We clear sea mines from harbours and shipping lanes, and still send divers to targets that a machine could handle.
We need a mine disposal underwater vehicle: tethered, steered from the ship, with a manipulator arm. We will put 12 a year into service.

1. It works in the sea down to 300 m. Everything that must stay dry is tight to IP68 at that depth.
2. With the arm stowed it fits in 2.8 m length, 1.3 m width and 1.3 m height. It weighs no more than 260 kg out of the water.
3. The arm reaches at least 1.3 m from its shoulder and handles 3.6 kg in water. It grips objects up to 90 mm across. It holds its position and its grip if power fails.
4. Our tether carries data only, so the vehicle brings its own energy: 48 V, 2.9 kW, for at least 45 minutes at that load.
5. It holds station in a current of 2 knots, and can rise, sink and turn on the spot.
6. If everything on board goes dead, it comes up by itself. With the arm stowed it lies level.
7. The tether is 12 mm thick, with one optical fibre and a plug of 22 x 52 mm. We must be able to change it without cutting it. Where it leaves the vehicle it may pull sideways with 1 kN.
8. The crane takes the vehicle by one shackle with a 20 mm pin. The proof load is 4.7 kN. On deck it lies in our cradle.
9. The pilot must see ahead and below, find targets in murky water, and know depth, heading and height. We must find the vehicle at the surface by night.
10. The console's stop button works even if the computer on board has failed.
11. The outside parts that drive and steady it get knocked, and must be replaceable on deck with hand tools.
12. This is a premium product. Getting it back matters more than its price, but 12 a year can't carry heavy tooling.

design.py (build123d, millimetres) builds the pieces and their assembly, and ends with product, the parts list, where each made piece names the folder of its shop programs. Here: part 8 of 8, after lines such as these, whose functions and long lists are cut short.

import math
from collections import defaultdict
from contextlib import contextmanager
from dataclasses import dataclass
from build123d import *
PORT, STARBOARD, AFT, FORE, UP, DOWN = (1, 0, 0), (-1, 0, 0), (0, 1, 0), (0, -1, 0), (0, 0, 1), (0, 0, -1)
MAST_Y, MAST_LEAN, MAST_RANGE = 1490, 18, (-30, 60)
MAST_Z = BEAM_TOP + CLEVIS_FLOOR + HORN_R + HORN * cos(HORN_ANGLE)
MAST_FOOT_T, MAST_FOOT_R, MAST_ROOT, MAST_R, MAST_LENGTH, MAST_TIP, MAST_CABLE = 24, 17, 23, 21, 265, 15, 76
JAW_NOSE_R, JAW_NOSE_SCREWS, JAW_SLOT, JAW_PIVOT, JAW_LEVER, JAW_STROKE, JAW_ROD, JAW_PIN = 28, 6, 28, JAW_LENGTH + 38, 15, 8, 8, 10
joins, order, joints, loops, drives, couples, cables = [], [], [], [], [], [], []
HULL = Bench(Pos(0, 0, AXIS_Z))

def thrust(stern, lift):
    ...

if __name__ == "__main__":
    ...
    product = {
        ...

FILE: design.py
        # Main switch: both packs' enable loop runs through the isolating plug and the pack relay. With either open, nothing outside the bottles is live.
        #   The plug's socket takes the charger, and the lead that resets the pack relay.
        # 48 V bus, 60 A rated and 120 A at peak: two 30 Ah packs, each on its own 70 A lead, through the contactor to
        #   the four thruster drivers, each with its fuse and one lead for phases and Hall signals (phase current: stern 30 A rated, 62 at peak; lift 12 and 23), and to
        #   the fuse board: a 10 A, 58 V blade fuse each for the turret's drive, the shoulder's drive and the driver bottle.
        # Precharge: the precharge relay and 4.7 ohm bridge the contactor, and fill the bus's 5.4 mF with 12 A at most. The safety board closes the contactor
        #   after 0.2 s, if the fuse board's optocoupler shows the bus up; 1.4 V is then left across it, or 60 A at most.
        # The ring drives work their own motor, brake and encoder. The driver bottle feeds the elbow's drive,
        #   and through the yellow hose's 24 cores the two wrist motors, their brakes, encoders and leak sensors, and the jaw.
        # 24 V 3 A and 12 V 5 A: two fused converters ahead of the contactor.
        #   24 V: safety board, lamps, sonar, beacon, floor camera, altimeter, transponder.
        #   12 V: computer, multiplexer, inertial unit, cameras, lasers, gimbal servos, compass, depth sensor, antenna.
        # The link lead's 12 cores: 24 V, 12 V, ground, CAN high and low (all drives and both packs), the coils' feed, contactor's coil, precharge relay's coil,
        #   pack relay's trip coil, mirror contact, bus sense, leak probe.
        # Stop: the console's button works a contact in the multiplexer over the tether's fibre. That contact lies in the feed of the contactor's and the precharge
        #   relay's coils, so it needs neither computer nor safety chip. A stop, a leak or a missed heartbeat drops thrusters and arm, and all five brakes fall on.
        #   Water in a housing, or a mirror contact that shows the contactor welded, also trips the pack relay, which latches both packs off.
        #   The leak sensors in the arm's joints and the camera head report to the computer, which then stops its heartbeat.
        "cables": cables,
        "order": order,
        "show": [
            {"move": thrust(720, 0) | {"camera pan": 45, "mast": 15}, "seconds": 1},
            {"move": thrust(1080, 720) | {"camera pan": 0, "camera tilt": 40, "shoulder pivot": 40, "elbow": 120}, "seconds": 1.8},
            {"move": thrust(1080, 1260) | {"shoulder turn": 25, "wrist turn": 90, "wrist pivot": 40, "jaw": JAW_STROKE}, "seconds": 1.2},
            {"move": thrust(1080, 1620) | {"shoulder pivot": 55, "jaw": 1}, "seconds": 0.8},
            {"move": thrust(360, 2160) | {"camera tilt": 0, "mast": 0, "shoulder turn": 0, "shoulder pivot": 15, "elbow": 60, "wrist turn": 0, "wrist pivot": 0}, "seconds": 1.4},
        ],
        "spec": {
            "grams": 205000,
            "volts": 48,
            "watts": 2900,
            "ip": 68,
            "loads": [{"on": "Lifting eye-1", "newtons": 4700, "way": UP, "at": HULL.point(0, 1258, 372)}, {"joint": "shoulder pivot", "newton_metres": 140},
                      {"on": "Mast-1", "newtons": 1000, "way": PORT, "at": HULL.at(Pos(0, MAST_Y, MAST_Z) * Rot(-MAST_LEAN, 0, 0)).point(0, 0, MAST_LENGTH)}],
        },
    }
